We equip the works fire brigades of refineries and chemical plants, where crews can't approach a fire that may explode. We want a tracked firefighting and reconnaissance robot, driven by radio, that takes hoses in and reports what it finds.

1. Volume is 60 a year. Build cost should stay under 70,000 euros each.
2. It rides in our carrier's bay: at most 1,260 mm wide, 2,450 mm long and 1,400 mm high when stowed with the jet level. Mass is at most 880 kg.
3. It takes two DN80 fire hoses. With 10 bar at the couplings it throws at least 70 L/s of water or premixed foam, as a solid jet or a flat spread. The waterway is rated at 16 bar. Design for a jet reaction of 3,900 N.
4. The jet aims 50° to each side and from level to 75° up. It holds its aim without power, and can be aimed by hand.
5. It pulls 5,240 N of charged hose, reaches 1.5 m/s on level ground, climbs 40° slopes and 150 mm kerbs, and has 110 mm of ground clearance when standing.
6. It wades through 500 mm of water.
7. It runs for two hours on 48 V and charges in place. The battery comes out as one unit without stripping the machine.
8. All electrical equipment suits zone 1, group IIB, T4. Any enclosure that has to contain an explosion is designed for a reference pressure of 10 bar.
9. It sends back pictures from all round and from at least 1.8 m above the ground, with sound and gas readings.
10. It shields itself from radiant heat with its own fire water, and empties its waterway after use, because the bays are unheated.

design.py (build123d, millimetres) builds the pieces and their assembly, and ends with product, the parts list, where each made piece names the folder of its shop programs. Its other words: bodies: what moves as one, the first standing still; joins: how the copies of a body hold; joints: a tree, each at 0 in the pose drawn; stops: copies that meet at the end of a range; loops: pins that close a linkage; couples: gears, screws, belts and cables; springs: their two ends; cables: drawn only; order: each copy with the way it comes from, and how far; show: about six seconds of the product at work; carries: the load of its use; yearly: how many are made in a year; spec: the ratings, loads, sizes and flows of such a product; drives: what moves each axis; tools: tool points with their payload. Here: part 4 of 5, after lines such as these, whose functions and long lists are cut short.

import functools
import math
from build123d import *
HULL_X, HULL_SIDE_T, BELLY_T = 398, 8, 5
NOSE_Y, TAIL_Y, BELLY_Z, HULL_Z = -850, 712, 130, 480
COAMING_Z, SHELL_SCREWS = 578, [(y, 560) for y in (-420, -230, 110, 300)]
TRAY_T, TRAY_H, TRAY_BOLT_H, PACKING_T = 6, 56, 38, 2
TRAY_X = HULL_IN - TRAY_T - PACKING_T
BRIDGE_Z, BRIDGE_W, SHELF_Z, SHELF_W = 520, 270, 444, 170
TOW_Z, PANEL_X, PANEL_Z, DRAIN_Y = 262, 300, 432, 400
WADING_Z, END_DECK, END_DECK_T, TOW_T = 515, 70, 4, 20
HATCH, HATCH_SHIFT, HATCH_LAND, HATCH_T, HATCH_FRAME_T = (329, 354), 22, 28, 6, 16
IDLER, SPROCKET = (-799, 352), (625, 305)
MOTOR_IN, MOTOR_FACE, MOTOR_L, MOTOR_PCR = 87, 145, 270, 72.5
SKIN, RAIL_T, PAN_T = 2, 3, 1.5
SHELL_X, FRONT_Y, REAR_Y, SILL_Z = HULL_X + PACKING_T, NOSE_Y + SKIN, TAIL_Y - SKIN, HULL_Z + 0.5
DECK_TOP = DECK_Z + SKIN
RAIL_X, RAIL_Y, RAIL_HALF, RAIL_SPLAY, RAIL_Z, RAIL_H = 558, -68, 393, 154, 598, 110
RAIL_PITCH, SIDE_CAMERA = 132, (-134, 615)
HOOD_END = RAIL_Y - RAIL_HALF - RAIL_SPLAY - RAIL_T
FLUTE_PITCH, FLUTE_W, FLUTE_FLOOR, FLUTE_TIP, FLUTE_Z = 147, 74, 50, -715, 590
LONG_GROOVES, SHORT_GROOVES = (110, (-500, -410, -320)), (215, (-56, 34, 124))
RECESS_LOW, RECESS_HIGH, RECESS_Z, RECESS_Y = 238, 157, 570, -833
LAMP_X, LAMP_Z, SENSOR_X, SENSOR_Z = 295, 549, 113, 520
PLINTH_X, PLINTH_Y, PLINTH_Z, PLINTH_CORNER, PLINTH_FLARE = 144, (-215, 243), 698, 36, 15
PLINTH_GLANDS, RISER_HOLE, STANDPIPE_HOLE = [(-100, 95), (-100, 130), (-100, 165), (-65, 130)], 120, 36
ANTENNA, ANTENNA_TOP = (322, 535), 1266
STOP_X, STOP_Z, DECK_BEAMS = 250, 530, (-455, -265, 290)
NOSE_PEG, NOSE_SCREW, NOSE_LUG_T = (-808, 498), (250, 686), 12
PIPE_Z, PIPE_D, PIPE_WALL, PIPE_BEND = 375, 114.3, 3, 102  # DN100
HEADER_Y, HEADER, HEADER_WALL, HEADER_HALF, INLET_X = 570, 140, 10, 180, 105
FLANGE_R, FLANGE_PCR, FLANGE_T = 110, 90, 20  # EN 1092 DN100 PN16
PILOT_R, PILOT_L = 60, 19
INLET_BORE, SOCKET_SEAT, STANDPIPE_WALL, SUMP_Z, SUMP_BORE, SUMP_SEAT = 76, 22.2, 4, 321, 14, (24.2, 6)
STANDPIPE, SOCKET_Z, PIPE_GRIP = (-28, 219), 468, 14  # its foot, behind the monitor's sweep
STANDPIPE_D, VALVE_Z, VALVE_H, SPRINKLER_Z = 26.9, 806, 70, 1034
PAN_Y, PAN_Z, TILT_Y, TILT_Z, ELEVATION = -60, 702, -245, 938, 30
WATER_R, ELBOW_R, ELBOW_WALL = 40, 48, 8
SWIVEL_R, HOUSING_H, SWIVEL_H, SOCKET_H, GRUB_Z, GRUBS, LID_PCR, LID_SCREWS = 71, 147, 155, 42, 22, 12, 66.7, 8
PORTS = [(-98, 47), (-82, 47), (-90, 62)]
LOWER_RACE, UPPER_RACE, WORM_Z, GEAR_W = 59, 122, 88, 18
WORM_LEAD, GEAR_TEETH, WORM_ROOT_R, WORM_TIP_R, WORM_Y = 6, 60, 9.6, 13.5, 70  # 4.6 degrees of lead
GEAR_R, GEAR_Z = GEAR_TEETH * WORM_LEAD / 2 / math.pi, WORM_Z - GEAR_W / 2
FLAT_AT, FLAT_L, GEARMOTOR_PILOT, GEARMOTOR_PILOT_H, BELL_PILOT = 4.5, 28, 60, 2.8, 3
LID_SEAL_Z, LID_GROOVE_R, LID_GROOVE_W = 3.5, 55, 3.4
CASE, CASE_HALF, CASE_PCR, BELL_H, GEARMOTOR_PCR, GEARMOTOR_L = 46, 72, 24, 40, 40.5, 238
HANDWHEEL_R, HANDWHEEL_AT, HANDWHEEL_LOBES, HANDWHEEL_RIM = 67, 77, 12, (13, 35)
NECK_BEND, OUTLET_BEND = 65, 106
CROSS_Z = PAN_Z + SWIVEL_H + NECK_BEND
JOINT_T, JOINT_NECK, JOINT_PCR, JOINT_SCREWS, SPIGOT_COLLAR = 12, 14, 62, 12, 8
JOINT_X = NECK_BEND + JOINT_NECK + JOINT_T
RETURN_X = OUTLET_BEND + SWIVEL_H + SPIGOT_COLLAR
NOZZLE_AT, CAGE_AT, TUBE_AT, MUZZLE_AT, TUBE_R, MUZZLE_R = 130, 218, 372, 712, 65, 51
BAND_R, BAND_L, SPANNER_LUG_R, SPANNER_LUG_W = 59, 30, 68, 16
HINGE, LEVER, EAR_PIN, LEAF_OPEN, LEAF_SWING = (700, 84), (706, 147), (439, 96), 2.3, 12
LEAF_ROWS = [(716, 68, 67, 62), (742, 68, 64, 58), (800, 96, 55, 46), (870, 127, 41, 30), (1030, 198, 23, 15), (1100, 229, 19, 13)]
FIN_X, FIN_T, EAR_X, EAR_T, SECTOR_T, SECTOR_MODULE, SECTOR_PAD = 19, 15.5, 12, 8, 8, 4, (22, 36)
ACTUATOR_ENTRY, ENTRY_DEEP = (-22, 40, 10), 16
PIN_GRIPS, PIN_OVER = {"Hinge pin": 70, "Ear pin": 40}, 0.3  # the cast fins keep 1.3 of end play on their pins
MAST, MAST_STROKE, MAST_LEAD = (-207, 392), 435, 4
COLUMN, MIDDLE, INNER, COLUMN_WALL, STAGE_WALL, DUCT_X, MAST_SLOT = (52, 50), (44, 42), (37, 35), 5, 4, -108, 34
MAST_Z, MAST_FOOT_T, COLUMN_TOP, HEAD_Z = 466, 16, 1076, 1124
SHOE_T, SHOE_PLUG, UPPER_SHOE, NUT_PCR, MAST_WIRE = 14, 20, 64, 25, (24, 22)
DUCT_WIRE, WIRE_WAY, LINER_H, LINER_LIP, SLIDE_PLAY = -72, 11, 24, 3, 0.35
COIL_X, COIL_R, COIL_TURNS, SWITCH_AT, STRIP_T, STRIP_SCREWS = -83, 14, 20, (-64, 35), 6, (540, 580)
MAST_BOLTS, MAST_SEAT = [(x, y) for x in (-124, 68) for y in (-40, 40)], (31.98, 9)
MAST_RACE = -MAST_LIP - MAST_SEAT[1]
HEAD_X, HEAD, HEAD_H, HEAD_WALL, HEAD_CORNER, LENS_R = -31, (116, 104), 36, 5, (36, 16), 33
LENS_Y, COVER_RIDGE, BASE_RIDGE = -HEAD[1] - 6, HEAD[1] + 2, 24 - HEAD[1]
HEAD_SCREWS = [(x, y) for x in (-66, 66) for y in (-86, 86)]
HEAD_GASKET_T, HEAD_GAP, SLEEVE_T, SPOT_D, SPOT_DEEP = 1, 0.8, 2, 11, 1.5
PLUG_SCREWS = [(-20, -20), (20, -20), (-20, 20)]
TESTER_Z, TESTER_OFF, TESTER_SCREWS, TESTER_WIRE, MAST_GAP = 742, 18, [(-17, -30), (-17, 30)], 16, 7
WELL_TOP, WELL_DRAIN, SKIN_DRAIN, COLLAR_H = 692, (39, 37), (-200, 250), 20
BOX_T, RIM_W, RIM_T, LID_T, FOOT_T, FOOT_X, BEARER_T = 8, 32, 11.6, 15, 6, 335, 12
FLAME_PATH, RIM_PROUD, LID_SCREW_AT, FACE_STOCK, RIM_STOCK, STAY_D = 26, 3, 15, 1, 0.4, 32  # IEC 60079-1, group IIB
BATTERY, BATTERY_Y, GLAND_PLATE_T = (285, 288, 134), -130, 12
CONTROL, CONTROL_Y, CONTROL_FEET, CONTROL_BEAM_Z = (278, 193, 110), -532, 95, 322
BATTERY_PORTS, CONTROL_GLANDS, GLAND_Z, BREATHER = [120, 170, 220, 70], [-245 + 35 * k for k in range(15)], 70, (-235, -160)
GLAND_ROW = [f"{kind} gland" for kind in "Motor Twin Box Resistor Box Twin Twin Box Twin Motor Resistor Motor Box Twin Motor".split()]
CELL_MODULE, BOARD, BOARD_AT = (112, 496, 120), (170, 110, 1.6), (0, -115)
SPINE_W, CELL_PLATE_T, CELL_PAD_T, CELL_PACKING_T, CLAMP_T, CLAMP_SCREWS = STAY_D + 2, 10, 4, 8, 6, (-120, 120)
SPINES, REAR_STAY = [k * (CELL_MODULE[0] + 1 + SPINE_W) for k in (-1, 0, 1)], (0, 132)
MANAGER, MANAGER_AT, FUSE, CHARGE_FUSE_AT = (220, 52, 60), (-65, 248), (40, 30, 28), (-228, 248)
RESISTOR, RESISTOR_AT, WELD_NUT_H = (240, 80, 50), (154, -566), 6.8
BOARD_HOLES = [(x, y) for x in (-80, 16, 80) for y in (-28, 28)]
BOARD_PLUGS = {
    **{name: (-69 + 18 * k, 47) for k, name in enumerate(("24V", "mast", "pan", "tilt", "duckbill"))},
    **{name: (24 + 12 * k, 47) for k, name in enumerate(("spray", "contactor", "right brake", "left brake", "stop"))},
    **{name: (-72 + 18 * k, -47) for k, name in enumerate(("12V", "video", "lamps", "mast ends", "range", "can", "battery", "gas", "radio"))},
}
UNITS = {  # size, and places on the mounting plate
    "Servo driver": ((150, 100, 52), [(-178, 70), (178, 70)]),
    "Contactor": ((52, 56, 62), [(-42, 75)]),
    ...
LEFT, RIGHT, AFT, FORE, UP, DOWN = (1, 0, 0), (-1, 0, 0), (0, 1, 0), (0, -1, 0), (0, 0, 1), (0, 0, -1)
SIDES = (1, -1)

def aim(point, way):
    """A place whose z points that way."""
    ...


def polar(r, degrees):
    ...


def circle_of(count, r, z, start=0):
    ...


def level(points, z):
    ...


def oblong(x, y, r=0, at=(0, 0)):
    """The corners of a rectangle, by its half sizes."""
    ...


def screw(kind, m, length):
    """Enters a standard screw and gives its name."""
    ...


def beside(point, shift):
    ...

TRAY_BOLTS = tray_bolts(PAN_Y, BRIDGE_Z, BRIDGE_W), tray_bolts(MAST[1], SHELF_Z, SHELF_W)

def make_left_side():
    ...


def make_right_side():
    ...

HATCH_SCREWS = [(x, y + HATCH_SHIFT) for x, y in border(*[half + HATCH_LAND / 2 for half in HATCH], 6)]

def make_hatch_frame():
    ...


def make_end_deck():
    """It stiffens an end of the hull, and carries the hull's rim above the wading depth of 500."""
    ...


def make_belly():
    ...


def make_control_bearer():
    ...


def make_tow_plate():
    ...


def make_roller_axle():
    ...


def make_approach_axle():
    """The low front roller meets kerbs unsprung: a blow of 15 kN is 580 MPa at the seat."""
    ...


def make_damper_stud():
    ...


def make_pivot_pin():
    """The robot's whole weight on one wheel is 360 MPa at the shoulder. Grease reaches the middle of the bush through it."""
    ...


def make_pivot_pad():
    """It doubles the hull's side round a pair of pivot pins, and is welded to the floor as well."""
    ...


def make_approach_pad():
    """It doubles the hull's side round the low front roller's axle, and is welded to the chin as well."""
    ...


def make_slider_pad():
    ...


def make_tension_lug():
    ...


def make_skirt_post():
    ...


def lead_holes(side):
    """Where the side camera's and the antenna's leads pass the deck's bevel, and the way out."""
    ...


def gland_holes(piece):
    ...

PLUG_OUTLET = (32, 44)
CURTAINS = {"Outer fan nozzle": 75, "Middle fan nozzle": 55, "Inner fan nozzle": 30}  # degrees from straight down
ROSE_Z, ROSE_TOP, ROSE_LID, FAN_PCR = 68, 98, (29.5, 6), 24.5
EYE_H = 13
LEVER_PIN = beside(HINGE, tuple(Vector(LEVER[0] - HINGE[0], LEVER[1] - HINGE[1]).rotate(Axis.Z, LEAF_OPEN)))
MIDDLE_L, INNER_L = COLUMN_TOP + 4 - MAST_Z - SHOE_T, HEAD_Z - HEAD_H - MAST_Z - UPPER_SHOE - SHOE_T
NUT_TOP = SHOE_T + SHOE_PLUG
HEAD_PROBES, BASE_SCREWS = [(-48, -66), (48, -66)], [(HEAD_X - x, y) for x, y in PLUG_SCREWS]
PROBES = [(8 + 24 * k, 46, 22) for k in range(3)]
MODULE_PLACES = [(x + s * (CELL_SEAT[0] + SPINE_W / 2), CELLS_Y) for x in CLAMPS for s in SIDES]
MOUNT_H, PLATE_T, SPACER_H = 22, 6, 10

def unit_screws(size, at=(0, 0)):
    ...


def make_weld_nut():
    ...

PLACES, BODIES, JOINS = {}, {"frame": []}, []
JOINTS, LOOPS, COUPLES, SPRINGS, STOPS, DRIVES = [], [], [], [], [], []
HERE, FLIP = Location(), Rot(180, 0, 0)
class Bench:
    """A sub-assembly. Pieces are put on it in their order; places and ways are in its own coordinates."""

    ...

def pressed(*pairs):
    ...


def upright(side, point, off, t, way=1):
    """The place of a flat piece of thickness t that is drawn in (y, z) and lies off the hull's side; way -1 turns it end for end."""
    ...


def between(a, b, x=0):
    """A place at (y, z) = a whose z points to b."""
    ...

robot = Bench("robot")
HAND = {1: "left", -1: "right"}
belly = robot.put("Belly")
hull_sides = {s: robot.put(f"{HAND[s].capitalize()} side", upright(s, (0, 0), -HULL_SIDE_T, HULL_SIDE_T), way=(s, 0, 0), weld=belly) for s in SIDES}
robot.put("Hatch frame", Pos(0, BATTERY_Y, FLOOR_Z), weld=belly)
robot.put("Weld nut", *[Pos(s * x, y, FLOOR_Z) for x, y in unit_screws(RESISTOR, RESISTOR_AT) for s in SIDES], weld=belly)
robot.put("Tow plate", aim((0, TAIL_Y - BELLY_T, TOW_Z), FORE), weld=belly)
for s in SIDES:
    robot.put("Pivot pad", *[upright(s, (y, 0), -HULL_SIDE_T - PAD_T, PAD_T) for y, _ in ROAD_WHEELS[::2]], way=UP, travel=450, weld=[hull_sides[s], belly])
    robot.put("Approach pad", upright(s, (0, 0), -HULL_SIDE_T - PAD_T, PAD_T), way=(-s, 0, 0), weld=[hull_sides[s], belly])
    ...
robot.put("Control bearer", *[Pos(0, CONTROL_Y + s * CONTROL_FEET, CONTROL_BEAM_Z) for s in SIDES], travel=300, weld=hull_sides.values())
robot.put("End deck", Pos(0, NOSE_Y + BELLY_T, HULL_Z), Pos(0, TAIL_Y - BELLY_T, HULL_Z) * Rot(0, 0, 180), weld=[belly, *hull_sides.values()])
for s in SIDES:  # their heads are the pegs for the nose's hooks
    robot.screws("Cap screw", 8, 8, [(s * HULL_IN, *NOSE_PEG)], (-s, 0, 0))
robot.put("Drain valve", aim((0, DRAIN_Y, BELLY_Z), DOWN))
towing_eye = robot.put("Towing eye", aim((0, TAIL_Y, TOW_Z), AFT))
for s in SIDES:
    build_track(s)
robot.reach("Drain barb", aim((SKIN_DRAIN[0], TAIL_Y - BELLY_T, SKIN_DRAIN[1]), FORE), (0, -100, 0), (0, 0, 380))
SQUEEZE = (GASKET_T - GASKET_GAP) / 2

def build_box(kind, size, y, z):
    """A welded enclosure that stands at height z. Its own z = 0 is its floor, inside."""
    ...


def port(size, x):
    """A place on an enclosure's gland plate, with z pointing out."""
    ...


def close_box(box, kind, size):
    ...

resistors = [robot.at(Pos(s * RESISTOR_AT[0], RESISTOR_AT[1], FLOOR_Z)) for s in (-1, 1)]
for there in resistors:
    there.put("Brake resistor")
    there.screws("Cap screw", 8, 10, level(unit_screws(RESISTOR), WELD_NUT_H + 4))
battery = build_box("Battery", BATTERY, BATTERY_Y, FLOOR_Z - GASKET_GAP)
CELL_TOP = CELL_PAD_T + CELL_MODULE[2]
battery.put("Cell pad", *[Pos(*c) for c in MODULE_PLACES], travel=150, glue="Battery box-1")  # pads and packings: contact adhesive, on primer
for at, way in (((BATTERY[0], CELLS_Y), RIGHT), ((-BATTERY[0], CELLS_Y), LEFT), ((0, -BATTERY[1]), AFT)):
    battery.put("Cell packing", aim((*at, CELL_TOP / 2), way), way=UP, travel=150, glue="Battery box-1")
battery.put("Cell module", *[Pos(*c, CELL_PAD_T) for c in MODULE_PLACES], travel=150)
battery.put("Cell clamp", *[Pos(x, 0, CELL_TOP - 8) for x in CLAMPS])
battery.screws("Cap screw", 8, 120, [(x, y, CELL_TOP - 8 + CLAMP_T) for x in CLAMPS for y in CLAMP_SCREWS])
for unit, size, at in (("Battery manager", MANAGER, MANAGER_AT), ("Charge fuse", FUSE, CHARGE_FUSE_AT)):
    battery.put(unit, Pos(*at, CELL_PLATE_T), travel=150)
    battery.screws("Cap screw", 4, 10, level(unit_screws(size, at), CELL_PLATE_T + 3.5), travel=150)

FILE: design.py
for part in ("socket", "plug"):
    for x, unit in zip(BATTERY_PORTS, ("Pilot", "Power", "Power", "Pilot")):
        battery.put(f"{unit} {part}", port(BATTERY, x))
close_box(battery, "Battery", BATTERY)
battery.put("Hatch gasket", Pos(0, 0, -BOX_T - SQUEEZE), travel=190)
robot.fit(battery, DOWN, 190)
robot.at(battery.base).screws("Countersunk screw", 6, 16, level(HATCH_SCREWS, 0.08 - BOX_T - HATCH_T), DOWN)

# The manifold is TIG welded and pressure-tested before the control enclosure goes in.
manifold = Bench("manifold")
header = manifold.put("Header", Pos(0, HEADER_Y, PIPE_Z))
manifold.put("Header cap", *[aim((s * HEADER_HALF, HEADER_Y, PIPE_Z), (s, 0, 0)) for s in SIDES], weld=header)
manifold.put("Drain nipple", aim((0, HEADER_Y + HEADER / 2, SUMP_Z), AFT), weld=header)
manifold.put("Inlet nipple", *[aim((s * INLET_X, HEADER_Y + HEADER / 2, PIPE_Z), AFT) for s in SIDES], weld=header)
main_pipe = manifold.put("Main pipe", Pos(0, PAN_Y + PIPE_BEND, PIPE_Z), way=FORE, weld=header)
manifold.put("Spray socket", Pos(*STANDPIPE, SOCKET_Z), weld=main_pipe)
riser_elbow = manifold.put("Riser elbow", Plane((0, PAN_Y + PIPE_BEND, PIPE_Z + PIPE_BEND), FORE, LEFT).location, way=FORE, weld=main_pipe)
manifold.put("Pipe flange", Pos(0, PAN_Y, BRIDGE_Z), weld=riser_elbow)
manifold.put("Inlet gasket", *[aim((s * INLET_X, TAIL_Y - BELLY_T - 1.8, PIPE_Z), AFT) for s in SIDES])
manifold.put("Drain gasket", aim((0, TAIL_Y - BELLY_T - 1.8, SUMP_Z), AFT))
robot.fit(manifold, path=[[0, -120, 0], [0, 0, 320]])
robot.put("Frost drain", aim((0, TAIL_Y, SUMP_Z), AFT))
robot.put("Coupling gasket", *[aim((s * INLET_X, TAIL_Y + 30.2, PIPE_Z), AFT) for s in SIDES])
robot.put("Hose inlet", *[aim((s * INLET_X, TAIL_Y, PIPE_Z), AFT) for s in SIDES])
for tray, y, z, bolts in (("Monitor bridge", PAN_Y, BRIDGE_Z, TRAY_BOLTS[0]), ("Mast shelf", MAST[1], SHELF_Z, TRAY_BOLTS[1])):
    bench = Bench(tray.lower(), base=Pos(0, y, z + TRAY_T))
    sheet = bench.put(tray)
    if tray == "Mast shelf":
        bench.put("Nut M8", *[aim((MAST[0] + u, v, -TRAY_T), DOWN) for u, v in MAST_BOLTS], weld=sheet)
    robot.fit(bench, travel=150)
    for s in SIDES:
        robot.screws("Countersunk screw", 10, 30, [(s * (HULL_X - 0.1), *b) for b in bolts], (s, 0, 0))
        robot.put("Tray shim", *[upright(s, b, -HULL_SIDE_T - PACKING_T, PACKING_T) for b in bolts], way=UP)
        robot.put("Locknut M10", *[aim((s * TRAY_X, *b), (-s, 0, 0)) for b in bolts])
stand = robot.at(Pos(0, PAN_Y, BRIDGE_Z + TRAY_T))
foot = Bench("monitor foot")
foot.put("Riser", Pos(0, PAN_Y, PAN_Z), weld=foot.put("Monitor flange", stand.base))
foot.put("Flange seal", stand.base * Pos(0, 0, 5 - PILOT_L), way=DOWN)
foot.put("Spigot seal", Pos(0, PAN_Y, PAN_Z + 34))
robot.fit(foot)
stand.screws("Hex bolt", 16, 65, circle_of(8, FLANGE_PCR, FLANGE_T, 22.5))
for x, y, z in circle_of(8, FLANGE_PCR, -TRAY_T - FLANGE_T, 22.5):
    stand.reach("Nut M16", aim((x, y, z), DOWN), (0, 0, -21), (math.copysign(150, x), 0, 0), (0, -300, 0), (0, 0, 400))
for piece, s in (("Isolator", 1), ("Charge socket", -1)):
    robot.put(piece, aim((s * PANEL_X, TAIL_Y, PANEL_Z), AFT))
    robot.put("Switch nut", aim((s * PANEL_X, TAIL_Y - BELLY_T, PANEL_Z), FORE), travel=END_DECK + 50)

robot.put("Box mount", *[Pos(x, y, CONTROL_BEAM_Z + BEARER_T) for x, y in oblong(FOOT_X, CONTROL_FEET, at=(0, CONTROL_Y))])
control = build_box("Control", CONTROL, CONTROL_Y, CONTROL_BEAM_Z + BEARER_T + MOUNT_H + FOOT_T)
for x, piece in zip(CONTROL_GLANDS, GLAND_ROW):
    control.put(piece, port(CONTROL, x))
for unit, (size, places) in UNITS.items():
    control.put(unit, *[Pos(*at, PLATE_T) for at in places], travel=120)
    control.screws("Cap screw", 4, 8, level([c for at in places for c in unit_screws(size, at)], PLATE_T + 3.5))
board = control.at(Pos(*BOARD_AT, PLATE_T + SPACER_H))
board.put("Board spacer", *[Pos(*h, -SPACER_H) for h in BOARD_HOLES])
board.put("Controller board", travel=110)
board.screws("Cap screw", 3, 6, level(BOARD_HOLES, BOARD[2]))
close_box(control, "Control", CONTROL)
robot.fit(control, travel=300)
robot.screws("Cap screw", 10, 16, level(oblong(FOOT_X, CONTROL_FEET, at=(0, CONTROL_Y)), CONTROL_BEAM_Z + BEARER_T + MOUNT_H + FOOT_T))

# Mast.
MAST_BASE = Pos(*MAST, MAST_Z)
stages = Bench("mast stages", "middle stage", MAST_BASE)
upper = stages.at(Pos(0, 0, UPPER_SHOE), "inner stage")
inner_screw, lower_nut = stages.copy("Inner screw", body="inner screw"), stages.copy("Lower nut")
outer_screw, upper_nut = stages.copy("Outer screw", body="outer screw"), upper.copy("Upper nut", Rot(0, 0, 90))
stages.step([inner_screw, lower_nut, outer_screw, upper_nut], UP, 60)
lower_shoe = stages.put("Lower shoe", way=DOWN, travel=90)
stages.put("Switch magnet", aim((COLUMN_WALL - COLUMN[0] + SLIDE_PLAY + 5.5, SWITCH_AT[1], SHOE_T / 2), RIGHT), press=lower_shoe)  # the column shuts it in
stages.screws("Cap screw", 4, 20, circle_of(2, NUT_PCR, NUT_TOP + 9))
upper.put("Upper shoe", travel=500)
upper.screws("Cap screw", 4, 16, circle_of(2, NUT_PCR, -6, 90), DOWN)
tube = Bench("inner stage", "inner stage", upper.base * Pos(0, 0, SHOE_T))
inner_stage = tube.put("Inner stage")
stage_plug = tube.put("Stage plug", Pos(0, 0, INNER_L), weld=inner_stage)
tester_block = tube.put("Tester block", aim((0, -INNER[1], TESTER_Z - MAST_Z - UPPER_SHOE - SHOE_T), FORE), weld=inner_stage)
upper.fit(tube, travel=500)
for s in SIDES:
    upper.screws("Countersunk screw", 4, 12, [(s * (INNER[0] - 0.12), -20, SHOE_T + SHOE_PLUG / 2)], (s, 0, 0))
middle_stage = stages.put("Middle stage", Pos(0, 0, SHOE_T), travel=640)
for s in SIDES:
    stages.screws("Countersunk screw", 4, 12, [(s * (MIDDLE[0] - 0.12), -20, SHOE_T + SHOE_PLUG / 2)], (s, 0, 0))
stages.put("Stage liner", Pos(0, 0, SHOE_T + MIDDLE_L), glue=middle_stage)
mast = Bench("mast", base=MAST_BASE)
mast_foot = mast.put("Mast foot")
column = mast.put("Mast column", weld=mast_foot)
mast.put("Slot plate", aim((0, COLUMN_WALL - COLUMN[1], 0), FORE), weld=[column, mast_foot])
mast.put("Mast collar", Pos(0, 0, DECK_TOP + 4 - COLLAR_H - MAST_Z), travel=450, glue=column)
mast.put("Hose barb", aim((*WELL_DRAIN, -MAST_FOOT_T), DOWN))
switches = Bench("end switches", base=MAST_BASE * aim((SWITCH_AT[0], COLUMN[1] - COLUMN_WALL, 0), FORE))
END_SWITCHES = [(0, z, STRIP_T) for z in (SHOE_T / 2 + 10, SHOE_T / 2 + MAST_STROKE - 10)]
switch_strip = switches.put("Switch strip")
switches.put("End switch", *[Pos(*c) for c in END_SWITCHES], glue=switch_strip)
mast.fit(switches, travel=620)
mast.screws("Countersunk screw", 4, 12, [(SWITCH_AT[0], COLUMN[1] - 0.12, z) for z in STRIP_SCREWS], AFT)
thrust = mast.bearing("Mast bearing", MAST_RACE, "inner screw", "frame", DOWN)
mast.fit(stages, travel=680)
pressed((thrust[0], inner_screw), (thrust[1], mast_foot))
mast.put("Mast circlip", Pos(0, 0, MAST_RACE - 1), way=DOWN, body="inner screw", snap=inner_screw)
mast.put("Mast spacer", Pos(0, 0, GEARMOTOR_PILOT_H - MAST_FOOT_T), way=DOWN)
mast.put("Column liner", Pos(0, 0, COLUMN_TOP - MAST_Z), glue=column)
mast_motor = [mast.copy("Mast motor", Pos(0, 0, -MAST_FOOT_T) * Rot(0, 0, 45)), mast.copy("Mast motor output", Pos(0, 0, -MAST_FOOT_T), "inner screw")]
mast.step(mast_motor, DOWN, 40)
mast.screws("Cap screw", 4, 16, circle_of(4, GEARMOTOR_PCR, -MAST_FOOT_T - 8), DOWN)
robot.fit(mast, travel=400)
robot.at(MAST_BASE).screws("Cap screw", 8, 30, level(MAST_BOLTS, 0))
mast.joint("middle stage", "frame", "slide", name="mast", range=[0, MAST_STROKE])
mast.joint("inner stage", "middle stage", "slide", range=[0, MAST_STROKE])
mast.joint("inner screw", "frame")
mast.joint("outer screw", "middle stage", at=(0, 0, NUT_TOP))
COUPLES += [{"follows": "inner screw", "drive": "mast", "ratio": -360 / MAST_LEAD, "between": [inner_screw, lower_nut], "unit": True},
            {"follows": "outer screw", "drive": "inner screw", "ratio": 1, "between": [outer_screw, inner_screw], "unit": True},
            {"follows": "inner stage", "drive": "outer screw", "ratio": -MAST_LEAD / 360, "between": [upper_nut, outer_screw], "unit": True}]
STOPS += [{"joint": "mast", "at": 0, "between": [lower_shoe, mast_foot]}, {"joint": "mast", "at": MAST_STROKE, "between": [lower_nut, inner_screw]}]
# 2.1 N m x 2 pi / 4 mm x 0.25 at the middle stage; the head moves twice as fast, with half the force.
DRIVES.append({"joint": "mast", "by": mast_motor, "rated": 820, "peak": 980, "speed": 13})

# The shell is MIG welded and ground flush, painted, fitted out, and lowered over the riser and the mast.
shell = Bench("shell")
deck = shell.put("Deck")
for piece, (_, rows) in (("Long groove", LONG_GROOVES), ("Short groove", SHORT_GROOVES)):
    shell.put(piece, *[Pos(0, y, 0) * Rot(0, 0, turned) for y in rows for turned in (0, 180)], way=DOWN, weld=deck)
shell.put("Tail", way=AFT, weld=deck)
shell.put("Plinth", weld=deck)
shell.put("Deck beam", *[Pos(0, y, 0) for y in DECK_BEAMS], way=DOWN, weld=deck)
shell.put("Front rail", Pos(0, HOOD_END + RAIL_T, 0), weld=deck)
shell.put("Rear rail", Pos(0, 2 * RAIL_Y - HOOD_END, 0), weld=deck)
for s in SIDES:
    there = shell.at(Pos(0, RAIL_Y, RAIL_Z) * Rot(0, 0, 90 - 90 * s))
    there.put(f"{HAND[s].capitalize()} rail", way=LEFT, weld=there.put("Side tray", Pos(0, 0, -1), way=LEFT, weld=deck))
shell.put("Antenna cup", *[Pos(s * ANTENNA[0], ANTENNA[1], DECK_TOP) for s in SIDES], weld=deck)
shell.put("Antenna", *[Pos(s * ANTENNA[0], ANTENNA[1], DECK_TOP + 8) for s in SIDES])
for way, points in map(lead_holes, SIDES):
    shell.put("Grommet", *[aim(p, way) for p in points], way=tuple(-Vector(way)), travel=20)


def panel_mount(panel, piece, fastener, points, way, wall=SKIN):
    panel.put(piece, *[aim(p, way) for p in points])
    panel.put(fastener, *[aim(p, way) * Pos(0, 0, -wall) * FLIP for p in points])


panel_mount(shell, "Camera", "Panel nut", [(0, TAIL_Y, STOP_Z)], AFT)
for s in SIDES:
    panel_mount(shell, "Camera", "Panel nut", [(s * (RAIL_X + RAIL_T), *SIDE_CAMERA)], (s, 0, 0), RAIL_T)
panel_mount(shell, "Stop button", "Switch nut", [(STOP_X, TAIL_Y, STOP_Z)], AFT)
panel_mount(shell, "Lead gland", "Panel nut", level(PLINTH_GLANDS[:3], PLINTH_Z + SKIN), UP)
panel_mount(shell, "Deck gland", "Panel nut", level(PLINTH_GLANDS[3:], PLINTH_Z + SKIN), UP)
shell.put("Riser grommet", Pos(0, PAN_Y, PLINTH_Z), way=DOWN, travel=20)
shell.put("Standpipe grommet", Pos(*STANDPIPE, PLINTH_Z), way=DOWN, travel=20)
for s in SIDES:
    robot.put("Shell packing", upright(s, (0, 0), -0.25, PACKING_T + 0.5), way=(s, 0, 0), glue=hull_sides[s])
robot.fit(shell, travel=700)
for s in SIDES:
    robot.screws("Button screw", 8, 12, [(s * (SHELL_X + SKIN), *c) for c in SHELL_SCREWS], (s, 0, 0))

# The nose is a cover of its own. With two screws out it slides off forward, with its lamps and sensors.
nose = Bench("nose")
nose_plate = nose.put("Nose plate")
hood = nose.put("Hood", weld=nose_plate)
for s in SIDES:
    nose.put(f"{HAND[s].capitalize()} cheek", way=(s, 0, 0), weld=[nose_plate, hood])
nose.put("Hood flute", *[Pos(k * FLUTE_PITCH, 0, 0) for k in (-1, 0, 1)], way=DOWN, weld=hood)
nose.put("Sensor recess", way=AFT, weld=nose_plate)
nose.put("Nose hook", *[upright(s, (0, 0), -HULL_SIDE_T - 6.5, 5) for s in SIDES], way=AFT, weld=nose_plate)
nose.put("Nose lug", *[aim((s * NOSE_SCREW[0], HOOD_END, NOSE_SCREW[1]), FORE) for s in SIDES], way=DOWN, weld=hood)
panel_mount(nose, "Lamp", "Lamp nut", [(s * LAMP_X, NOSE_Y, LAMP_Z) for s in SIDES], FORE)
panel_mount(nose, "Range sensor", "Panel nut", [(s * SENSOR_X, RECESS_Y, SENSOR_Z) for s in SIDES], FORE)
panel_mount(nose, "Camera", "Panel nut", [(0, RECESS_Y, SENSOR_Z)], FORE)
robot.fit(nose, FORE, 300)
robot.screws("Button screw", 8, 16, [(s * NOSE_SCREW[0], HOOD_END + RAIL_T, NOSE_SCREW[1]) for s in SIDES], AFT)

tester = robot.at(aim((MAST[0], MAST[1] - INNER[1], TESTER_Z), FORE), "inner stage")
tester.put("Cable bush", Pos(TESTER_WIRE, 0, -STAGE_WALL - 1), press=tester_block)
tester.put("Gas tester", Pos(0, 0, TESTER_OFF))
tester.screws("Cap screw", 5, 16, level(TESTER_SCREWS, TESTER_OFF + 5))
tester.put("Probe", *[Pos(0, 0, TESTER_OFF) * aim(p, AFT) for p in PROBES], travel=15)
head = robot.at(Pos(MAST[0] + HEAD_X, MAST[1], HEAD_Z), "inner stage")
lower_half = Bench("head base", "inner stage", head.base)
head_base = lower_half.put("Head base", Rot(0, 180, 0), way=UP)
panel_mount(lower_half, "Deck gland", "Panel nut", [(COIL_X - HEAD_X, 0, -HEAD_H)], DOWN, HEAD_WALL)
TERMINALS_AT = (0, 60, HEAD_WALL - HEAD_H)
lower_half.put("Head terminals", Pos(*TERMINALS_AT), glue=head_base)
head.fit(lower_half)
head.put("Cable bush", Pos(MAST_WIRE[0] - HEAD_X, MAST_WIRE[1], HEAD_WALL - HEAD_H - 15), press=stage_plug)
head.screws("Cap screw", 5, 16, [(x - HEAD_X, y, HEAD_WALL - HEAD_H - SPOT_DEEP) for x, y in PLUG_SCREWS])
for piece, place in zip(("Microphone", "Thermometer"), HEAD_PROBES):
    head.put(piece, aim((*place, -HEAD_H), DOWN), travel=20)
lens = Bench("mast camera", "inner stage", head.base * aim((0, LENS_Y, HEAD_GAP / 2), FORE))
lens.put("Mast camera", glue=head_base)  # its bezel is bedded in sealant
lens.put("Camera sleeve", Pos(0, 0, -11), way=DOWN, travel=80)
head.fit(lens)
head.put("Head gasket", Pos(0, 0, (HEAD_GAP - HEAD_GASKET_T) / 2))
head.put("Head cover", Pos(0, 0, HEAD_GAP))
for x, y in HEAD_SCREWS:
    head.reach(screw("Cap screw", 5, 45), aim((x, y, SPOT_DEEP - HEAD_H), DOWN), (0, 0, -48), (0, y, 0), (0, 0, 300))

for piece, z in (("Lower standpipe", SOCKET_Z), ("Spray valve", VALVE_Z), ("Upper standpipe", VALVE_Z + VALVE_H)):
    robot.put(piece, Pos(*STANDPIPE, z), travel=270)
rose = Bench("sprinkler", base=Pos(*STANDPIPE, SPRINKLER_Z))
rose.put("Sprinkler lid", Pos(0, 0, ROSE_TOP), solder=rose.put("Sprinkler"))  # silver-brazed
for k, piece in enumerate(CURTAINS):
    for a in range(40 * k, 360, 120):
        rose.at(Rot(0, 0, a)).reach(piece, Pos(FAN_PCR, 0, ROSE_Z) * FLIP, (0, 0, -5.5), (30, 0, 0))
robot.fit(rose)

def build_swivel(name, base, on, moves, motor_side, weld_on):
    """A worm-driven swivel. weld_on(bench, spindle) adds the bend that is welded to its spindle."""
    rotor, worm_body = Bench(f"{name} spindle", moves), f"{name} worm"
    there = rotor.at(base)
    spindle = there.put("Spindle")
    weld_on(rotor, spindle)
    cover = Bench(f"{name} lid", on, base * Pos(0, 0, HOUSING_H))
    cover.put("Swivel lid")  # set on the housing with flange sealant
    cover.put("Lid seal", Pos(0, 0, LID_SEAL_Z))
    there.fit(cover, DOWN, 130)
    # The crossed rollers take the water's thrust, 10 kN at 16 bar, and 12 kN from the jet; the ball bearing takes only radial load.
    top = there.bearing("Upper swivel bearing", UPPER_RACE, moves, on, DOWN, 110)
    there.put("Gear key", Pos(44.4, 0, GEAR_Z + 22), way=LEFT, travel=10, press=spindle)
    wheel = there.put("Worm wheel", Pos(0, 0, GEAR_Z), way=DOWN, travel=100)
    there.put("Circlip", Pos(0, 0, GEAR_Z - 3), way=DOWN, snap=spindle)
    bottom = there.bearing("Lower swivel bearing", LOWER_RACE, moves, on, DOWN)
    there.put("Spindle seal", Pos(0, 0, 50), way=DOWN)

    swivel = Bench(f"{name} swivel", on, base)
    housing = swivel.put("Swivel housing")
    case = swivel.put("Worm case", Pos(0, WORM_Y, WORM_Z) * Rot(0, 90 + 90 * motor_side, 0), way=AFT, weld=housing)
    swivel.screws("Button screw", 6, 5, [(*polar(SWIVEL_R, a), z) for a, z in PORTS], None)
    swivel.fit(rotor, travel=130)
    for place in circle_of(LID_SCREWS, LID_PCR, SWIVEL_H - 1, 22.5):
        swivel.screws("Button screw", 4, 16, [place])
    shaft = swivel.at(Plane((0, WORM_Y, WORM_Z), x_dir=AFT, z_dir=(-motor_side, 0, 0)).location)
    worm = shaft.copy("Worm", body=worm_body)
    shaft.steps.append({"put": [worm], "from": shaft.way(), "travel": 220, "lead": WORM_LEAD, "at": shaft.point()})
    ends = [shaft.bearing("Worm bearing", z, worm_body, on, way, 90) for z, way in ((CASE_HALF - 9, UP), (BELL_PILOT - CASE_HALF, DOWN))]
    pressed((top[0], spindle), (bottom[0], spindle), *[pair for a, b in ends for pair in ((a, worm), (b, case))])
    shaft.put("Worm cover", Pos(0, 0, CASE_HALF))
    shaft.screws("Button screw", 4, 12, circle_of(4, CASE_PCR, CASE_HALF + 4, 45))
    handwheel = shaft.put("Handwheel", Pos(0, 0, HANDWHEEL_AT), body=worm_body)
    shaft.put("Handwheel pin", aim((-14, 0, HANDWHEEL_AT + 6), LEFT), body=worm_body, press=[handwheel, worm])
    shaft.put("Motor bell", Pos(0, 0, -CASE_HALF) * FLIP, travel=80)
    shaft.screws("Cap screw", 4, 16, circle_of(4, CASE_PCR, -CASE_HALF - 8, 45), DOWN)

    seat = robot.at(base, on)
    seat.fit(swivel, travel=SOCKET_H + 1)
    seat.screws("Set screw", 8, 25, circle_of(GRUBS, SWIVEL_R, GRUB_Z), None)
    flange = robot.at(shaft.base * Pos(0, 0, -CASE_HALF - BELL_H), on)
    motor = [flange.copy("Swivel motor"), flange.copy("Swivel motor output", body=worm_body)]
    flange.steps.append({"put": motor, "path": [flange.way((0, 0, -FLAT_L)), [0, 0, 120]]})
    for x, y, z in circle_of(4, GEARMOTOR_PCR, -8, 45):
        flange.reach(screw("Cap screw", 4, 16), aim((x, y, z), DOWN), (0, 0, -18), (0, y / 2, 0), (200, 0, 0))
    shaft.joint(worm_body, on, axis=(0, 0, -motor_side))
    # 6.5 N m x 60 x 0.435; 65 rpm / 60; the controller allows 3.5 A. The worm locks itself.
    DRIVES.append({"joint": name, "by": motor, "rated": 169, "peak": 200, "speed": 6.5})
    return worm, wheel, flange


JOINT = aim((-JOINT_X, PAN_Y, CROSS_Z), RIGHT)
TILT_BASE = aim((-OUTLET_BEND - SWIVEL_H, TILT_Y, TILT_Z), LEFT)
BARREL = Pos(0, TILT_Y, TILT_Z) * Rot(0, 0, 180) * Rot(ELEVATION, 0, 0)  # y runs along the jet
NECK_EYE = aim((polar(NECK_BEND, 45)[0] - NECK_BEND, PAN_Y + ELBOW_R, PAN_Z + SWIVEL_H + polar(NECK_BEND, 45)[1]), AFT)
OUTLET_EYE = BARREL * Pos(*beside((OUTLET_BEND, OUTLET_BEND), polar(OUTLET_BEND, 245)), ELBOW_R)


def weld_neck(bench, spindle):
    elbow = bench.put("Neck elbow", aim((-NECK_BEND, PAN_Y, PAN_Z + SWIVEL_H), FORE), way=UP, weld=spindle)
    flange = bench.put("Neck flange", JOINT * FLIP, way=RIGHT, weld=elbow)
    bench.put("Cable eye", NECK_EYE, weld=elbow)
    bench.put("Flange dowel", *[JOINT * Pos(*c) for c in circle_of(2, JOINT_PCR, -11)], press=flange)


def weld_outlet(bench, spindle):
    there = bench.at(BARREL)
    elbow = there.put("Outlet elbow", Pos(OUTLET_BEND, OUTLET_BEND, 0) * Rot(0, 0, 180), way=RIGHT, weld=spindle)
    there.put("Outlet nipple", aim((0, OUTLET_BEND, 0), AFT), weld=elbow)
    bench.put("Cable eye", OUTLET_EYE, weld=elbow)


pan_worm, pan_wheel, pan_motor = build_swivel("pan", Pos(0, PAN_Y, PAN_Z), "frame", "turret", -1, weld_neck)
loop = Bench("return bend", "turret")
cross_pipe = loop.put("Cross pipe", JOINT * Pos(0, 0, JOINT_T + JOINT_NECK), weld=loop.put("Return flange", JOINT))
across = Vector(0, TILT_Y - PAN_Y, TILT_Z - CROSS_Z)
return_bend = loop.put("Return bend", Plane(Vector(-RETURN_X, PAN_Y, CROSS_Z) + across / 2, across, across.cross(Vector(RIGHT))).location, way=RIGHT, weld=cross_pipe)
loop.put("Tilt spigot", TILT_BASE, weld=return_bend)
loop.put("Spigot seal", TILT_BASE * Pos(0, 0, 34))
loop.put("Face seal", JOINT * Pos(0, 0, 1), way=LEFT)
robot.fit(loop, RIGHT)
for x, y, z in circle_of(JOINT_SCREWS, JOINT_PCR, JOINT_T, 15):
    robot.at(JOINT, "turret").reach(screw("Cap screw", 5, 25), Pos(x, y, z), (0, 0, 27), (0, math.copysign(70, y) - y, 0), (200, 0, 0), (0, 300, 0))
tilt_worm, tilt_wheel, tilt_motor = build_swivel("tilt", TILT_BASE, "turret", "barrel", 1, weld_outlet)
robot.joint("turret", "frame", at=(0, PAN_Y, PAN_Z + WORM_Z), name="pan", range=[-60, 60])
robot.joint("barrel", "turret", axis=RIGHT, at=(WORM_Z - OUTLET_BEND - SWIVEL_H, TILT_Y, TILT_Z), name="tilt", range=[-ELEVATION, 90 - ELEVATION])
COUPLES += [{"follows": "pan worm", "drive": "pan", "ratio": GEAR_TEETH, "between": [pan_worm, pan_wheel]},
            {"follows": "tilt worm", "drive": "tilt", "ratio": -GEAR_TEETH, "between": [tilt_worm, tilt_wheel]}]

barrel = robot.at(BARREL, "barrel")
barrel.put("Barrel camera", aim((0, OUTLET_BEND + 2, 0), AFT), clamp="Outlet nipple-1")
barrel.put("Nozzle gasket", aim((0, NOZZLE_AT + 24.2, 0), AFT))
nozzle = barrel.put("Nozzle", aim((0, NOZZLE_AT, 0), AFT) * Rot(0, 0, 90))
barrel.screws("Set screw", 6, 10, [(0, NOZZLE_AT + 12, 1 - BAND_R)], DOWN)
for s in SIDES:
    barrel.put("Coupling lug", aim((0, NOZZLE_AT + 44, s * 56), (0, 0, s)), travel=20)
    barrel.screws("Cap screw", 5, 20, [(0, NOZZLE_AT + 44, s * 70)], (0, 0, s))
foam = Bench("foam tube", "barrel", BARREL)
foam_tube = foam.put("Foam tube", aim((0, TUBE_AT, 0), AFT), weld=foam.put("Air cage", aim((0, CAGE_AT, 0), AFT) * Rot(0, 0, 45)))
foam.put("Muzzle collar", aim((0, HINGE[0], 0), AFT), weld=foam_tube)
foam.put("Actuator ear", *[aim((x, 0, 0), LEFT) for x in (EAR_X, -EAR_X - EAR_T)], way=UP, weld=foam_tube)
barrel.fit(foam, AFT, 140)
barrel.screws("Set screw", 6, 8, [(-66, CAGE_AT + 14, 0)], RIGHT)  # it locks the tube with the duckbill level


def pin(bench, piece, at):
    half = (PIN_GRIPS[piece] + PIN_OVER) / 2
    bench.put(piece, aim((half, *at), RIGHT), way=LEFT, travel=90)
    bench.put("Locknut M8", aim((-half, *at), RIGHT))


sectors = {}
for leaf, turned, s in (("upper", 0, 1), ("lower", 180, -1)):
    half = Bench(f"{leaf} leaf", f"{leaf} leaf", BARREL * Rot(0, turned, 0) * Pos(0, *HINGE) * Rot(LEAF_OPEN, 0, 0))
    casting = half.put("Deflector leaf", Pos(0, -HINGE[0], -HINGE[1]))
    sectors[leaf] = [half.put(f"{leaf.capitalize()} sector", aim((k * (LEAF_ROWS[0][1] + 1 + SECTOR_T / 2) - SECTOR_T / 2, 0, 0), LEFT),
                              way=(k, 0, 0), weld=casting) for k in SIDES]
    barrel.fit(half, (0, 0, s), 120)
    pin(barrel, "Hinge pin", (HINGE[0], s * HINGE[1]))
ram = barrel.at(between(EAR_PIN, LEVER_PIN) * Rot(0, 0, 180), "actuator")
actuator = [ram.copy("Actuator"), ram.copy("Actuator rod", Pos(0, 0, math.dist(EAR_PIN, LEVER_PIN)), "actuator rod")]
barrel.step(actuator, UP, 80)
pin(barrel, "Ear pin", EAR_PIN)
pin(barrel.at(body="upper leaf"), "Hinge pin", LEVER_PIN)
actuator_entry = ram.at(aim(ACTUATOR_ENTRY, RIGHT))
actuator_entry.put("Actuator gland")
barrel.joint("upper leaf", "barrel", axis=LEFT, at=(0, *HINGE), name="duckbill", range=[-LEAF_OPEN, LEAF_SWING - LEAF_OPEN])
barrel.joint("lower leaf", "barrel", axis=LEFT, at=(0, HINGE[0], -HINGE[1]))
ram.joint("actuator", "barrel", axis=LEFT)
ram.joint("actuator rod", "actuator", "slide", at=(0, 0, 170), range=[-25, 25])
LOOPS.append({"between": ["actuator rod", "upper leaf"], "at": barrel.point((0, *LEVER_PIN)), "axis": LEFT})
COUPLES.append({"follows": "lower leaf", "drive": "duckbill", "ratio": -1, "between": [sectors["lower"][1], sectors["upper"][0]]})
# 2000 N on a lever of 61. The jet presses the leaves apart with about 65 N m.
DRIVES.append({"joint": "duckbill", "by": actuator, "rated": 120, "peak": 120, "speed": 3.7})


# ---------------------------------------------------------------- Wiring

CABLES = []


def cable(d, *stations, colour="black"):
    """A station is a point on the frame, (point, direction), or (body, point, direction)."""
    rows = [["frame", s, None] if not hasattr(s[1], "__iter__") else ["frame", *s][-3:] for s in stations]
    for k, row in enumerate(rows):
        legs = [(Vector(b[1]) - Vector(a[1])).normalized() for a, b in zip(rows[max(k - 1, 0):k + 1], rows[max(k, 1):k + 2])]
        row[2] = row[2] or [round(v, 3) for v in sum(legs, Vector()).normalized()]
    CABLES.append({"d": d, "finish": f"{colour} rubber", "through": rows})


def on(bench, point, way=None):
    return bench.body, bench.point(point), way and bench.way(way)


def terminal(unit, x=0, copy=0, way=UP):
    size, places = UNITS[unit]
    return on(control, (places[copy][0] + x, places[copy][1] + size[1] / 2 - 1, PLATE_T + 2 * size[2] / 3), way)


def plug(name, way=UP):
    return on(board, (*BOARD_PLUGS[name], BOARD[2]), way)


def outlet(gland_number, hole=0):
    """The way out through a hole of one of the control enclosure's glands."""
    dx, dz = gland_holes(GLAND_ROW[gland_number])[hole]
    return [on(control, (CONTROL_GLANDS[gland_number] + dx, CONTROL[1] + y, GLAND_Z + dz), AFT) for y in (-10, 46)]


def past_stay(x, z):
    """A station beside the rear stay, as near to x as it allows."""
    return on(control, (math.copysign(max(abs(x), STAY_D / 2 + 7), x), REAR_STAY[1] + 8, z), AFT)


def from_board(name, gland_number, hole=0):
    """Up from a plug, aft between the stays, and over the units to a gland."""
    x, y = beside(BOARD_AT, BOARD_PLUGS[name])
    z, gland_x = 80 + 4 * hole, CONTROL_GLANDS[gland_number]
    return [plug(name), on(control, (0.7 * x, y + 35, z), AFT), on(control, (0.7 * x, 15, z), AFT), past_stay(gland_x, z), *outlet(gland_number, hole)]


def from_unit(unit, x, gland_number, hole=0):
    """Up from a terminal and aft to a gland. A lead to the other side crosses ahead of the rear stay."""
    start, gland_x = terminal(unit, x), CONTROL_GLANDS[gland_number]
    x, y, z = start[1][0], start[1][1] - CONTROL_Y, 80 + 4 * hole
    detour = [on(control, (0, 85, z))] if x * gland_x < 0 else [past_stay(x / 8, z)] if gland_x == 0 else []
    return [start, on(control, (x, y + 35, z), AFT), on(control, (x, 15, z), AFT), *detour, *outlet(gland_number, hole)]


def from_barrier(barrier, lead, gland_number, hole):
    """The start of an intrinsically safe lead. Their terminals count from the barrier's outer end."""
    return from_unit(barrier, math.copysign(45 - 5 * lead, UNITS[barrier][1][0][0]), gland_number, hole)


def battery_lead(number, d, start, *inside, colour="black"):
    """Wires a socket inside the battery, and gives the start of its plug's lead: a loop with the slack to let the unit down."""
    there, x = battery.at(port(BATTERY, BATTERY_PORTS[number])), BATTERY_PORTS[number]
    cable(d, start, *[on(battery, p, LEFT) for p in inside], on(there, (0, 0, -18), UP), colour=colour)
    return [on(there, (0, *PLUG_OUTLET), AFT), ((x, 285, 305), AFT), ((x, 345, 362), UP), ((x, 285, 420), FORE)]


def back(stations):
    return [(body, point, way and [-v for v in way]) for body, point, way in reversed(stations)]


def jumper(d, start, end, height, colour="black", over=None):
    """A lead inside the control enclosure. It arches over its middle, or over that point."""
    middle = over or tuple((Vector(start[1]) + Vector(end[1])) / 2 - Vector(control.point()))[:2]
    cable(d, start, control.point((*middle, height)), *back([end]), colour=colour)


# The modules are in parallel on the management unit.
for x, y in MODULE_PLACES:
    for s, colour in ((1, "red"), (-1, "black")):
        post = (x + s * 40, y + CELL_MODULE[1] / 2 - 20)
        lane = MANAGER_AT[0] + 0.4 * post[0]
        cable(9, on(battery, (*post, CELL_TOP + 4.5), AFT), on(battery, ((post[0] + lane) / 2, MANAGER_AT[1] - 2, CELL_TOP - 8)),
              on(battery, (lane, MANAGER_AT[1] + 10, CELL_PLATE_T + MANAGER[2]), DOWN), colour=colour)
manager, charge_fuse = (battery.at(Pos(*at, CELL_PLATE_T)) for at in (MANAGER_AT, CHARGE_FUSE_AT))
ISOLATOR_BACK = TAIL_Y - 50
cable(18, *battery_lead(2, 18, on(manager, (MANAGER[0] / 2, -14, 14), LEFT), (150, 226, 26), colour="red")[:2], ((205, 360, 250), AFT), ((200, 440, 330), UP),
      ((228, 510, 405), AFT), ((PANEL_X - 9, ISOLATOR_BACK, PANEL_Z), AFT), colour="red")
cable(18, terminal("Main fuse", 12), *outlet(9), (170, -120, 425), (240, 250, 415), (280, 480, 420), ((PANEL_X + 9, ISOLATOR_BACK, PANEL_Z), AFT), colour="red")
cable(18, *battery_lead(1, 18, on(manager, (MANAGER[0] / 2, -14, 36), LEFT)), (150, -120, 400), *back([terminal("Servo driver", -45, 1), *outlet(11)]))
cable(6, *battery_lead(0, 6, on(manager, (MANAGER[0] / 2, 5, 50), LEFT)), (100, -160, 420), *back(from_board("battery", 8, 1)))
cable(14, *battery_lead(3, 14, on(charge_fuse, (0, 0, FUSE[2]), UP), (-175, 272, 100), (10, 272, 100))[:2], ((30, 370, 215), AFT), ((-70, 440, 200), RIGHT),
      ((-215, 480, 290), UP), ((-235, 540, 415), AFT), ((-PANEL_X, TAIL_Y - 36, PANEL_Z), AFT))
cable(7, on(manager, (-MANAGER[0] / 2, 0, 18), RIGHT), on(charge_fuse, (FUSE[0] / 2, 0, 18), RIGHT), colour="red")
jumper(14, terminal("Main fuse", -12), terminal("Contactor", 12), 84, "red")
jumper(6, terminal("Main fuse"), terminal("Branch fuse"), 66, "red")
jumper(12, terminal("Servo driver", -60, 1), terminal("Servo driver", 60), 104, over=(0, 70))
for k, s in enumerate((-1, 1)):
    jumper(12, terminal("Contactor", -12), terminal("Servo driver", -30 * s, k), 100, "red", (47, 100) if s > 0 else None)
    jumper(4, plug("can"), terminal("Servo driver", 0, k), 76, "blue", (20 * s, 30))
    x = CONTROL_GLANDS[10 if s > 0 else 3]
    cable(14, terminal("Servo driver", -15 * s, k), *outlet(10 if s > 0 else 3), ((x, -245, 380), DOWN), ((x, -320, 313), FORE), ((x, -470, 313), FORE),
          on(resistors[k], (-s * 40, 0, RESISTOR[2]), DOWN), colour="orange")
for unit, s in (("Converter 24V", 1), ("Converter 12V", -1)):
    jumper(6, terminal("Branch fuse", 8 * s), terminal(unit, -30 * s), 72, "red", (75 * s, 28))
    jumper(6, terminal("Servo driver", 45 * s, s > 0), terminal(unit, 30 * s), 72, over=(220 * s, 95))
    jumper(6, terminal(unit, -50 * s), plug(unit[-3:]), 66, "red", (85 * s, -50))
jumper(4, plug("contactor"), terminal("Contactor"), 84, over=(-40, 75))
jumper(4, plug("can"), terminal("Attitude sensor"), 60, "blue")
jumper(4, plug("radio"), terminal("Data radio"), 64, over=(110, -122))
jumper(4, plug("video"), terminal("Video transmitter", 46), 100, over=(-112, -134))
# The barriers are fed at their inner ends, 50 or more from the terminals of the intrinsically safe leads.
for k, name in enumerate(("gas", "range", "mast ends")):
    jumper(4, plug(name), terminal("Safety barrier", 5 * k - 42), 94, over=(118, -134))
jumper(4, terminal("Safety barrier", -27), terminal("Video transmitter", 30), 100, over=(0, -160))  # the microphone's sound
jumper(4, terminal("Converter 12V", 40), terminal("Camera barrier", 42), 76)
jumper(6, terminal("Video transmitter", -10), terminal("Camera barrier", 35), 100, over=(-168, -112))

for s in SIDES:
    hand, motor_x, box_y = HAND[s], s * (HULL_X - MOTOR_IN), SPROCKET[0] - MOTOR_FACE - 185
    power, signal, front, rear = (14, 13, 12, 12) if s > 0 else (0, 1, 2, 7)
    cable(18, terminal("Servo driver", 60 * s, s > 0), *outlet(power), ((motor_x + 14 * s, box_y, SPROCKET[1] + 78), AFT), colour="orange")
    cable(6, terminal("Servo driver", 30 * s, s > 0), *outlet(signal, s < 0), ((motor_x - 8 * s, box_y, SPROCKET[1] + 74), AFT), colour="green")
    cable(6, *from_board(f"{hand} brake", signal, s > 0), ((motor_x - 18 * s, box_y, SPROCKET[1] + 84), AFT))

    def forward(lane, x, y, z):
        """Up behind the control enclosure and over its lid to the nose."""
        return [((s * lane, -258, 482), UP), ((s * lane, -325, 526), FORE), ((x, y + 45, max(z, 526)), FORE), ((x, y, z), FORE)]

    cable(4, *from_board("lamps", front, 0), *forward(180, s * LAMP_X, NOSE_Y + 52, LAMP_Z))
    cable(4, *from_barrier("Safety barrier", s < 0, front, 1), *forward(165, s * SENSOR_X, RECESS_Y + 26, SENSOR_Z), colour="blue")
    if s < 0:
        cable(4, *from_barrier("Camera barrier", 1, front, 3), *forward(155, 0, RECESS_Y + 22, SENSOR_Z), colour="blue")
    out, (camera_hole, antenna_hole) = lead_holes(s)
    cable(4, *from_barrier("Camera barrier", 5 * (s > 0), front, 2), (s * 250, -245, 540), (s * 300, -195, 594), (s * 345, -142, 592), (camera_hole, out),
          ((s * 405, SIDE_CAMERA[0], 630), (s, 0, 0)), ((s * 460, SIDE_CAMERA[0], RAIL_Z + 5), (s, 0, 0)), ((s * (RAIL_X + RAIL_T - 22), *SIDE_CAMERA), (s, 0, 0)))
    cable(4, *from_unit("Data radio" if s > 0 else "Video transmitter", 42, rear, 3), (s * 165, -170, 455), (s * 175, 80, 470), (s * 325, 290, 540),
          (s * 335, 470, 560), (s * 308, ANTENNA[1], 615), (antenna_hole, out), ((s * (ANTENNA[0] + 5), ANTENNA[1], DECK_TOP), UP))
cable(6, *from_board("stop", 8), (130, -170, 455), (150, 80, 460), (200, 300, 520), ((STOP_X, TAIL_Y - 45, STOP_Z), AFT))
cable(4, *from_barrier("Camera barrier", 4, 7, 0), (120, -170, 465), (135, 80, 450), (110, 300, 520), ((0, TAIL_Y - 22, STOP_Z), AFT), colour="blue")
cable(6, *from_board("mast", 5, 1), (-150, 100, 400), on(mast, (0, -36, -120), AFT))


def into_mast(dx, dz):
    """Round the column's inner side, and into the duct through the way in its foot."""
    return [(-110, 100, 450), (-110, 290, 520), on(mast, (90, 40, 30)), on(mast, (30, 70, 16)), on(mast, (DUCT_WIRE + 22, 72, 2)),
            *[on(mast, (DUCT_WIRE + dx, y, dz - WIRE_WAY / 2), FORE) for y in (54, 36)]]


def coil(phase):
    """A spiral cable in the duct, and its way through the head's gland."""
    rise = (COLUMN_TOP - MAST_Z - 90) / COIL_TURNS
    turns = [on(mast, (*beside((COIL_X, 0), polar(COIL_R, phase + 90 * k)), 40 + rise * k / 4), (*polar(1, phase + 90 * k + 90), rise / 2 / math.pi / COIL_R))
             for k in range(4 * COIL_TURNS + 1)]
    return [*turns, *[on(head, (*beside((COIL_X - HEAD_X, 0), gland_holes("Deck gland")[phase < 180]), z), UP) for z in (-HEAD_H - 26, 15 - HEAD_H)]]


for k, (x, y, z) in enumerate(END_SWITCHES):
    cable(4, *from_barrier("Safety barrier", 2 + k, 4, k), *into_mast(3, 4 * k - 2), on(mast, (SWITCH_AT[0] + 4 * k, 22, 14), UP),
          on(switches, (x + 4 * k, y + 2, z + 17), AFT), on(switches, (x, y + 12, z + 9), DOWN), colour="blue")
cable(4, *from_barrier("Camera barrier", 2, 4, 2), *into_mast(-3, -2.2), *coil(90), on(head, (-30, 0, 8), LEFT), on(head, (0, LENS_Y + 70, 0), FORE), colour="blue")
junction = head.at(Pos(*TERMINALS_AT) * Pos(0, 0, 14))
cable(4, *from_barrier("Safety barrier", 4, 4, 3), *into_mast(-3, 2.2), *coil(270), on(head, (-36, 34, 10)), on(junction, (-15, 0, 0), DOWN), colour="blue")
for x, y in HEAD_PROBES:
    cable(2, on(junction, (x / 10, 0, 0), UP), on(head, (x, -25, 14), FORE), on(head, (x, y, 12 - HEAD_H), DOWN), colour="blue")
cable(3, on(junction, (15, 0, 0), UP), on(head, (36, 42, 4)), *[on(head, (MAST_WIRE[0] - HEAD_X, MAST_WIRE[1], z), DOWN) for z in (-26, -52)],
      on(tester, (TESTER_WIRE + 10, 40, -24), FORE), on(tester, (TESTER_WIRE, 0, -7), UP), on(tester, (TESTER_WIRE, 0, TESTER_OFF), UP), colour="blue")


def through_plinth(k, hole=(0, 0)):
    x, y = beside(PLINTH_GLANDS[k], hole)
    lane, z = -125 + 2 * hole[0], 436 + 8 * k
    return [(lane, -190, z), (lane - 5, y - 80, z + 10), ((x, y, 600), UP), ((x, y, PLINTH_Z + 30), UP)]


turret, neck_eye, outlet_eye = robot.at(body="turret"), robot.at(NECK_EYE, "turret"), robot.at(OUTLET_EYE, "barrel")
cable(6, *from_board("pan", 6, 1), *through_plinth(0), (-135, 100, 778), on(pan_motor, (36, 0, -70), RIGHT))
cable(6, *from_board("spray", 5), *through_plinth(2), (-85, 215, 795), ((STANDPIPE[0] - 21, STANDPIPE[1] + 52, VALVE_Z + VALVE_H / 2), LEFT))
# One slack loop lies between plinth and neck for the pan, and one between neck and outlet elbow for the tilt.
to_barrel = [through_plinth(3, hole) for hole in gland_holes("Deck gland")]
into_actuator = [on(actuator_entry, (0, 0, z), DOWN) for z in (26, -ENTRY_DEEP)]
for d, start, (dx, dy), ends in (
        (6, from_board("tilt", 6) + through_plinth(1), (-3, 0), [on(turret, (-75, 35, 945)), on(tilt_motor, (-36, 0, -200), LEFT)]),
        (4, from_board("duckbill", 7, 1) + to_barrel[0], (2, -2.3), [on(barrel, (52, 300, 62)), on(barrel, (74, 410, 100)), *into_actuator]),
        (4, from_barrier("Camera barrier", 3, 7, 2) + to_barrel[1], (2, 2.3), [on(barrel, (0, OUTLET_BEND - 12, 87), AFT)])):
    pan_loop = [(-60 + 3 * dx, 150, 815 + 2 * dy), on(turret, (-10 + 2 * dx, 75, 842 + 2 * dy)), on(neck_eye, (-dx, 0, EYE_H + dy), AFT)]
    tilt_loop = [on(turret, (-42, -78, 984 + dy), FORE), on(turret, (-52, -150, 925 + dy), FORE), on(outlet_eye, (0, 0, EYE_H + dy), AFT)]
    cable(d, *start, *pan_loop, *tilt_loop * (d < 5), *ends)
# The hose that drains the mast's well through the transom.
cable(12, on(mast, (*WELL_DRAIN, -MAST_FOOT_T - 22), DOWN), on(mast, (*WELL_DRAIN, -120), DOWN), ((-185, 510, 275), AFT),
      ((SKIN_DRAIN[0], TAIL_Y - BELLY_T - 35, SKIN_DRAIN[1]), AFT), colour="grey")

if __name__ == "__main__":
    assembly = Compound(children=[
        *[place * make_belly() for place in PLACES["Belly"]],  # Belly
        *[place * make_left_side() for place in PLACES["Left side"]],  # Left side
        *[place * make_right_side() for place in PLACES["Right side"]],  # Right side
        *[place * make_hatch_frame() for place in PLACES["Hatch frame"]],  # Hatch frame
        *[place * make_weld_nut() for place in PLACES["Weld nut"]],  # Weld nut
        *[place * make_tow_plate() for place in PLACES["Tow plate"]],  # Tow plate
        *[place * make_pivot_pad() for place in PLACES["Pivot pad"]],  # Pivot pad
        *[place * make_approach_pad() for place in PLACES["Approach pad"]],  # Approach pad
        *[place * make_pivot_pin() for place in PLACES["Pivot pin"]],  # Pivot pin
        *[place * make_damper_stud() for place in PLACES["Damper stud"]],  # Damper stud
        *[place * make_roller_axle() for place in PLACES["Roller axle"]],  # Roller axle
        *[place * make_approach_axle() for place in PLACES["Approach axle"]],  # Approach axle
        *[place * make_tension_lug() for place in PLACES["Tension lug"]],  # Tension lug
        *[place * make_slider_pad() for place in PLACES["Slider pad"]],  # Slider pad
        *[place * make_skirt_post() for place in PLACES["Skirt post"]],  # Skirt post
        *[place * make_control_bearer() for place in PLACES["Control bearer"]],  # Control bearer
        *[place * make_end_deck() for place in PLACES["End deck"]],  # End deck
